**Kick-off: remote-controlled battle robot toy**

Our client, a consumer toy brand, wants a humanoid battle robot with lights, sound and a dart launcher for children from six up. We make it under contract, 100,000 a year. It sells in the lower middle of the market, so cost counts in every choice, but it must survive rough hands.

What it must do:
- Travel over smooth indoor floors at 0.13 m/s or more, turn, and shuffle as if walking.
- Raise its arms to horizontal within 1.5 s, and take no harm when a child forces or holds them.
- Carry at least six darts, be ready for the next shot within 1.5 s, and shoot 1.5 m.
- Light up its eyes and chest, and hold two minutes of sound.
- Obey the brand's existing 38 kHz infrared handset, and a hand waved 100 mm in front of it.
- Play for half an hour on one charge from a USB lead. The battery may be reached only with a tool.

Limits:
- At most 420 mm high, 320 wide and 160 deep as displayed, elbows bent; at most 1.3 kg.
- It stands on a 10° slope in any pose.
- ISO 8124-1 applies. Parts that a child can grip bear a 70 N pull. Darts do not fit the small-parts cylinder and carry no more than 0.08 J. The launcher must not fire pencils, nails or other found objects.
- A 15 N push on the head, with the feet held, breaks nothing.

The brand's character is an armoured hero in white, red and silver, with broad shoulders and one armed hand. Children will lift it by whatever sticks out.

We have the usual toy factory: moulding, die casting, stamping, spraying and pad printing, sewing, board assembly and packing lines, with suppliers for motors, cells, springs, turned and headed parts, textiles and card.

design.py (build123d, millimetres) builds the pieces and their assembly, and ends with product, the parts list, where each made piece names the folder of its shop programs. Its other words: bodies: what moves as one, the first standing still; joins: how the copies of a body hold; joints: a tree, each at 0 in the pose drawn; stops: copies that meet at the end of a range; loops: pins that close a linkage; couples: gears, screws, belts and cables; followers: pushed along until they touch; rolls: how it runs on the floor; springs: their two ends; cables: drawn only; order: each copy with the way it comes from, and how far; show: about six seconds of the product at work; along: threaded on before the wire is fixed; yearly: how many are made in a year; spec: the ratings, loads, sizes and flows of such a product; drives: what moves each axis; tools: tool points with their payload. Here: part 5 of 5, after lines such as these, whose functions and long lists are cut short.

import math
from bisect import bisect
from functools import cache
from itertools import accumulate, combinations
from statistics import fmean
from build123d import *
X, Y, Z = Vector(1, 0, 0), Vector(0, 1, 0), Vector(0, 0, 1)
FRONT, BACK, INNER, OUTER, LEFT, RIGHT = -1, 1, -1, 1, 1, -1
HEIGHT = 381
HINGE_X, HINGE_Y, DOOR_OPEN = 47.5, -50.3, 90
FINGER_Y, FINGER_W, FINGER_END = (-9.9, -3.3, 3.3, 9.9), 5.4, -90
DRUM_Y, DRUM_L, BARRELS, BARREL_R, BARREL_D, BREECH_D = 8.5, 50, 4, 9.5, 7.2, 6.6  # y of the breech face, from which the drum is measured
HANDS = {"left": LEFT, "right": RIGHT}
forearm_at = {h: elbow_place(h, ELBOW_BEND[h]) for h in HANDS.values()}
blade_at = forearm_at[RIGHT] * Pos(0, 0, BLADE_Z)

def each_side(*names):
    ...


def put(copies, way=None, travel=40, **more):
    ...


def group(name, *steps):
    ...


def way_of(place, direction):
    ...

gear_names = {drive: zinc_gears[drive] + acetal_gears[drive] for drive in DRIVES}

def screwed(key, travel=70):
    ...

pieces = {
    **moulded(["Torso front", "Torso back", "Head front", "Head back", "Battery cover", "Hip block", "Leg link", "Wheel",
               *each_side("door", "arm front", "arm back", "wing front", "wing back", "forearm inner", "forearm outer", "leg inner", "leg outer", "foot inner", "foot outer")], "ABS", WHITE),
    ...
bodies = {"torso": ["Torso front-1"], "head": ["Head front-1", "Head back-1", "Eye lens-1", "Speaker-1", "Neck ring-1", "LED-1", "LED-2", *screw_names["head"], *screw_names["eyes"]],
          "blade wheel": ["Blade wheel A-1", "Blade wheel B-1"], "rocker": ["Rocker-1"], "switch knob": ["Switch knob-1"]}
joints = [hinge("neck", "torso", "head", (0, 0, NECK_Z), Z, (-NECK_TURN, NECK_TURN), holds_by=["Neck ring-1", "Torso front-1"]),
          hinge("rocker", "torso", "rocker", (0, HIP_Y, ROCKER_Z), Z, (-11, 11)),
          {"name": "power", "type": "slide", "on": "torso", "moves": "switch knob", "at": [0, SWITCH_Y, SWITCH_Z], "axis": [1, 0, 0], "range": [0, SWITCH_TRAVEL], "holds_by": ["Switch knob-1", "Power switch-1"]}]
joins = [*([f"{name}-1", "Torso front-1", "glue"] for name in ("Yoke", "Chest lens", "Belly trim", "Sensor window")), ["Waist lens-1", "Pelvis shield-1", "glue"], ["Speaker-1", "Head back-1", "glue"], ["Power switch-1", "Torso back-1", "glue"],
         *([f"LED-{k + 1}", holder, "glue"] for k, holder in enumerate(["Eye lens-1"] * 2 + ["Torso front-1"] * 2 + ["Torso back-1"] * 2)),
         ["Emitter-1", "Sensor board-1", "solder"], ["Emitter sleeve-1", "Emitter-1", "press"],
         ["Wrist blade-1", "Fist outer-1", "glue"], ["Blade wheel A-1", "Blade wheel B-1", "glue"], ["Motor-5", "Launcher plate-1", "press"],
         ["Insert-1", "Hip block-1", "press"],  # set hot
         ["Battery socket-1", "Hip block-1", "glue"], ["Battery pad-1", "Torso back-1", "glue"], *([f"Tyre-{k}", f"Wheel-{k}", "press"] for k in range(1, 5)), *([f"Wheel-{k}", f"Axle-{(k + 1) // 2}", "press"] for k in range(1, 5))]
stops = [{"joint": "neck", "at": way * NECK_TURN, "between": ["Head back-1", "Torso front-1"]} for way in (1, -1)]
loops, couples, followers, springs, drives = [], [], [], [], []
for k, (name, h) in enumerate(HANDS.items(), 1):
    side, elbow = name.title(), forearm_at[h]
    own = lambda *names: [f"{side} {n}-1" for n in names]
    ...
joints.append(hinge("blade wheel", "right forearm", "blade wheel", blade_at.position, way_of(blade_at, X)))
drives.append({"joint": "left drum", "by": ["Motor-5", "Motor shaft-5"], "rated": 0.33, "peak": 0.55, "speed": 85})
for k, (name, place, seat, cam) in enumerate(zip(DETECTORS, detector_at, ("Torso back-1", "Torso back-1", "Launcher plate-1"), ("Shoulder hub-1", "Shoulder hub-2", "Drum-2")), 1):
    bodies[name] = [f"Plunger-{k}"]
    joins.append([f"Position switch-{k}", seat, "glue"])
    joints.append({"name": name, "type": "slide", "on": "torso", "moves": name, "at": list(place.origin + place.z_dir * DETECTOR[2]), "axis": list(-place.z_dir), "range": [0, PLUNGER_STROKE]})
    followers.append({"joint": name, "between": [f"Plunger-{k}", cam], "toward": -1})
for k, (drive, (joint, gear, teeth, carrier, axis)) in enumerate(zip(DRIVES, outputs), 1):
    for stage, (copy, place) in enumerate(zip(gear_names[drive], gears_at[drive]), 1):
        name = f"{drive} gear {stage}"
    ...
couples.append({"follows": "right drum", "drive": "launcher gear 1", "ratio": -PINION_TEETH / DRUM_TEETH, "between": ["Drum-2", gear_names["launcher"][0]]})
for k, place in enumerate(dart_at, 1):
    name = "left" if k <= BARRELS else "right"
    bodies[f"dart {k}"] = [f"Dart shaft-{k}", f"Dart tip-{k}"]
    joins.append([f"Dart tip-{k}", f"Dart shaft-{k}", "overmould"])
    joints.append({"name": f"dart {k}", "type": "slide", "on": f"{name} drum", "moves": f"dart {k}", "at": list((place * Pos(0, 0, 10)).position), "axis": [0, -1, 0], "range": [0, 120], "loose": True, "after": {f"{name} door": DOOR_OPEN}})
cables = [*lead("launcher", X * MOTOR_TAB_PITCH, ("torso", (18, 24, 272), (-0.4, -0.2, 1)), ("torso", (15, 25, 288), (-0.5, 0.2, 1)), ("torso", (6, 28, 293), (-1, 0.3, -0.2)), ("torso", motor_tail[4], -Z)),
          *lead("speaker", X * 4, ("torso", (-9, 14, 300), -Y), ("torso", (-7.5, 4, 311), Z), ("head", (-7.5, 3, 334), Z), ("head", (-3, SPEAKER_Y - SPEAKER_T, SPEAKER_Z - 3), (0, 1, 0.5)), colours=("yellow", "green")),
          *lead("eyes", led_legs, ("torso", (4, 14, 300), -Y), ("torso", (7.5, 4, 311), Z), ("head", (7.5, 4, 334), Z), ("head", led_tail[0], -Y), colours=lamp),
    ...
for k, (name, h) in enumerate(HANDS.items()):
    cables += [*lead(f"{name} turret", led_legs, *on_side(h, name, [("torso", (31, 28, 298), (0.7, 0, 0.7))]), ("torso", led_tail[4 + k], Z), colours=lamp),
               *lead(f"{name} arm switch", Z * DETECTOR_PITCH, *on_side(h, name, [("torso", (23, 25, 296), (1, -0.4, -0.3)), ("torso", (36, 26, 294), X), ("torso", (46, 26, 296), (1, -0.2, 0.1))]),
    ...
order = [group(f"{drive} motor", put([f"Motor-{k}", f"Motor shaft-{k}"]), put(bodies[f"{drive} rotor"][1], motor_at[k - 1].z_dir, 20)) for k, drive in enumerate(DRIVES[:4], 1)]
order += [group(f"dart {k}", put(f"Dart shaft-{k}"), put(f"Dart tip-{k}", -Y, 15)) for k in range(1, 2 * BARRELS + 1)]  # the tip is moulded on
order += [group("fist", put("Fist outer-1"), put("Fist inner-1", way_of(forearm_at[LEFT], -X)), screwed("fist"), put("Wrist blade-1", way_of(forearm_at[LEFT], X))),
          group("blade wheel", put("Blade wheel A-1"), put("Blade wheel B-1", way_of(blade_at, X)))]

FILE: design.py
for k, (name, h) in enumerate(HANDS.items(), 1):
    side, out, across = name.title(), X * h, way_of(forearm_at[h], X * h)
    own = lambda n: f"{side} {n}-1"
    order += [group(f"{name} gear {i + 1}", put(f"Gear pin-{3 * k - 2 + i}"), put(copy, X, 20)) for i, copy in enumerate(gear_names[f"{name} foot"])]
    order += [group(f"wheel {i}", put(f"Wheel-{i}"), put(f"Tyre-{i}", X, 12)) for i in (2 * k - 1, 2 * k)]
    order += [group(f"{name} axle", put(f"Axle-{k}"), put(f"Axle gear-{k}", X), put(f"@wheel {2 * k - 1}", X), put(f"@wheel {2 * k}", -X)),
              group(f"{name} train", put(f"@{name} foot motor"), *(put(f"@{name} gear {i}", Y) for i in (3, 2, 1)), put(f"@{name} axle", Y)),  # meshed in a nest
              group(f"{name} foot drive", put(f"Sole plate-{k}"), put(f"@{name} train", Z), put(f"Drive cover-{k}", Z), screwed(f"{name} cover")),
              group(f"{name} idlers", put(f"Idler pin-{k}"), put(f"Idler-{2 * k - 1}", X), put(f"Idler-{2 * k}", -X)),
              group(f"{name} foot", put(own("foot outer")), put([f"@{name} foot drive", f"@{name} idlers"], -out, 80), put(f"Leg link-{k}", -out), put(own("foot inner"), -out, 60), screwed(f"{name} foot")),
              group(f"{name} leg", put(own("leg inner")), put(f"@{name} foot", out, 80), put(f"Hip pin-{k}", out, 50), put(own("leg outer"), out, 60), screwed(f"{name} leg"), put([own("thigh pod"), f"Calf cap-{k}"], out, 20)),
              group(f"{name} arm", put(own("gear case")), put(f"@{name} shoulder motor", out), put([f"Short gear pin-{2 * k - 1}", f"Short gear pin-{2 * k}"], out), *(put(copy, out) for copy in reversed(gear_names[f"{name} shoulder"])),
                    put(f"Output gear-{k}", out), put(own("gear lid"), out), screwed(f"{name} lid"), *(put(f"{piece}-{k}", out) for piece in ("Shoulder hub", "Clutch spring", "Washer")), screwed(f"{name} clutch"),
                    put(own("arm front"), -Y), put(own("arm back"), Y), screwed(f"{name} arm"), put(f"Elbow ring-{k}", across), put(own("forearm outer"), across), put("@fist" if h == LEFT else "@blade wheel", -across),
                    put(own("forearm inner"), -across, 25), screwed(f"{name} forearm", 30), put(own("forearm plate"), across), put(own("wing front"), -Y), put(own("wing back"), Y), screwed(f"{name} wing"))]
order += [group("hatch", put("Battery cover-1"), put("Hatch screw-1", Y, 25), put("Retaining washer-1", -Y, 20)),
          group("legs", put("Hip block-1"), put("Insert-1", Y, 10), put("Battery socket-1", -Z, 20), put("Hip shaft-1", X, 90), put("Rocker-1", -Z), put("Rocker washer-1", -Z), screwed("rocker"),
                put("@left leg", X, 50), put("@right leg", -X, 50), put(["Hip clip-1", "Hip clip-2"], Z, 30)),
          group("eyes", put("Eye lens-1"), put(["LED-1", "LED-2"], Y, 15)), group("speaker", put("Head back-1"), put("Speaker-1", -Y)),
          group("head", put("Head front-1"), put("@eyes", Y), screwed("eyes"), put("@speaker", Y), screwed("head"), put("Neck ring-1", in_place="opened")),  # stretched over the flange
          group("launcher", put("Launcher plate-1"), put(["Motor-5", "Motor shaft-5"], Y), put("Pinion-3", -Y), put(["Long gear pin-1", "Long gear pin-2"], -Y), put(["Position switch-3", "Plunger-3"], -Y),
                *(put(copy, -Y) for copy in reversed(gear_names["launcher"])), put(["Drum-1", "Drum-2"], -Y), put(["Drum pin-1", "Drum pin-2"], -Y, 70), put("Launcher case-1", -Y, 50), screwed("launcher"),
                *(put([f"{piece}-1", f"{piece}-2"], Y) for piece in ("Striker", "Striker spring", "Striker cap")), screwed("caps")),  # no spring pushes until the drums are timed and shut in
          group("shield", put("Pelvis shield-1"), put("Waist lens-1", -Y)), group("sensor", put("Sensor board-1"), put("Emitter-1", -Y, 10), put("Emitter sleeve-1", -Y, 10)),
          group("back", put("Torso back-1"), put(["Turret-1", "Turret-2"], Z), put(["LED-5", "LED-6"], path=[[0, 0, -6], [0, -45, 0]]), put(["Power switch-1", "Switch knob-1"], -Y, 55),
                *(put([f"Position switch-{k}", f"Plunger-{k}"], -Y) for k in (1, 2)), put("Battery pad-1", -Y), put("Main board-1", -Y, 50), screwed("board")),
          put("Torso front-1"), *(put(f"{name}-1", -Y, 20) for name in ("Yoke", "Chest lens", "Belly trim", "Sensor window")), put("@shield", -Y), screwed("shield"), put(["LED-3", "LED-4"], Y, 50),
          put("@sensor", Y), screwed("sensor"), put("@launcher", Y, 70), screwed("launcher mount"),
          put("@left arm", Y, 140), screwed("left mount"), put("@right arm", Y, 140), screwed("right mount"), put("@head", Y), put("@legs", Y, 90), put("@back", Y, 70), screwed("torso"),
          put(["Battery-1", "Battery plug-1"], -Z, 70), put("@hatch", Y, 45), put([f"@dart {k}" for k in range(1, 2 * BARRELS + 1)], -Y, 70),
          put(["Door ring-1", "Door ring-2"], -Y, 20), put(each_side("door-1"), -Y), put(["Hinge pin-1", "Hinge pin-2"], Z)]

product = {
    "name": "Humanoid battle toy robot with lights and dart launcher", "yearly": 100000, "pieces": pieces, "bodies": bodies, "joins": joins, "joints": joints, "stops": stops, "loops": loops, "couples": couples,
    "followers": followers, "springs": springs, "drives": drives, "cables": cables, "order": order,
    "tools": [{"on": "Fist outer-1", "at": list((forearm_at[LEFT] * Pos(0, 0, FINGER_END)).position), "payload_kg": 0}, {"on": "Blade wheel A-1", "at": list(blade_at.position), "payload_kg": 0}],
    "rolls": {"along": [0, -1, 0], "wheels": [["left wheels", "Tyre-1"], ["right wheels", "Tyre-3"], *([f"idler {k}", f"Idler-{k}"] for k in range(1, 5))]},
    "show": [{"light": True, "seconds": 0.3},
             {"move": {"roll": 50, "left hip": 11, "right shoulder": 35, "left shoulder": -8, "neck": 25}, "seconds": 1},
             {"move": {"roll": 130, "left hip": -11, "right shoulder": -8, "left shoulder": 35, "neck": -25}, "seconds": 1.3},
             {"move": {"roll": 180, "left hip": 0, "left shoulder": 70, "right shoulder": 55, "left elbow": -20, "right elbow": 25, "neck": 0, "blade wheel": 360}, "seconds": 1.5},
             {"move": {"left door": DOOR_OPEN, "right door": DOOR_OPEN, "left shoulder": 20, "right shoulder": 20, "left elbow": 0, "right elbow": 0, "blade wheel": 720}, "seconds": 1.2},
             {"move": {"left drum": 62}, "seconds": 0.75, "steady": True},
             {"move": {"left drum": 360 / BARRELS, "dart 1": 115, "dart 5": 115}, "seconds": 0.35, "steady": True}],
    "spec": {"size": [282, 140, HEIGHT], "grams": 1100, "volts": 3.7, "watts": 3.3, "run_hours": 0.5},
}
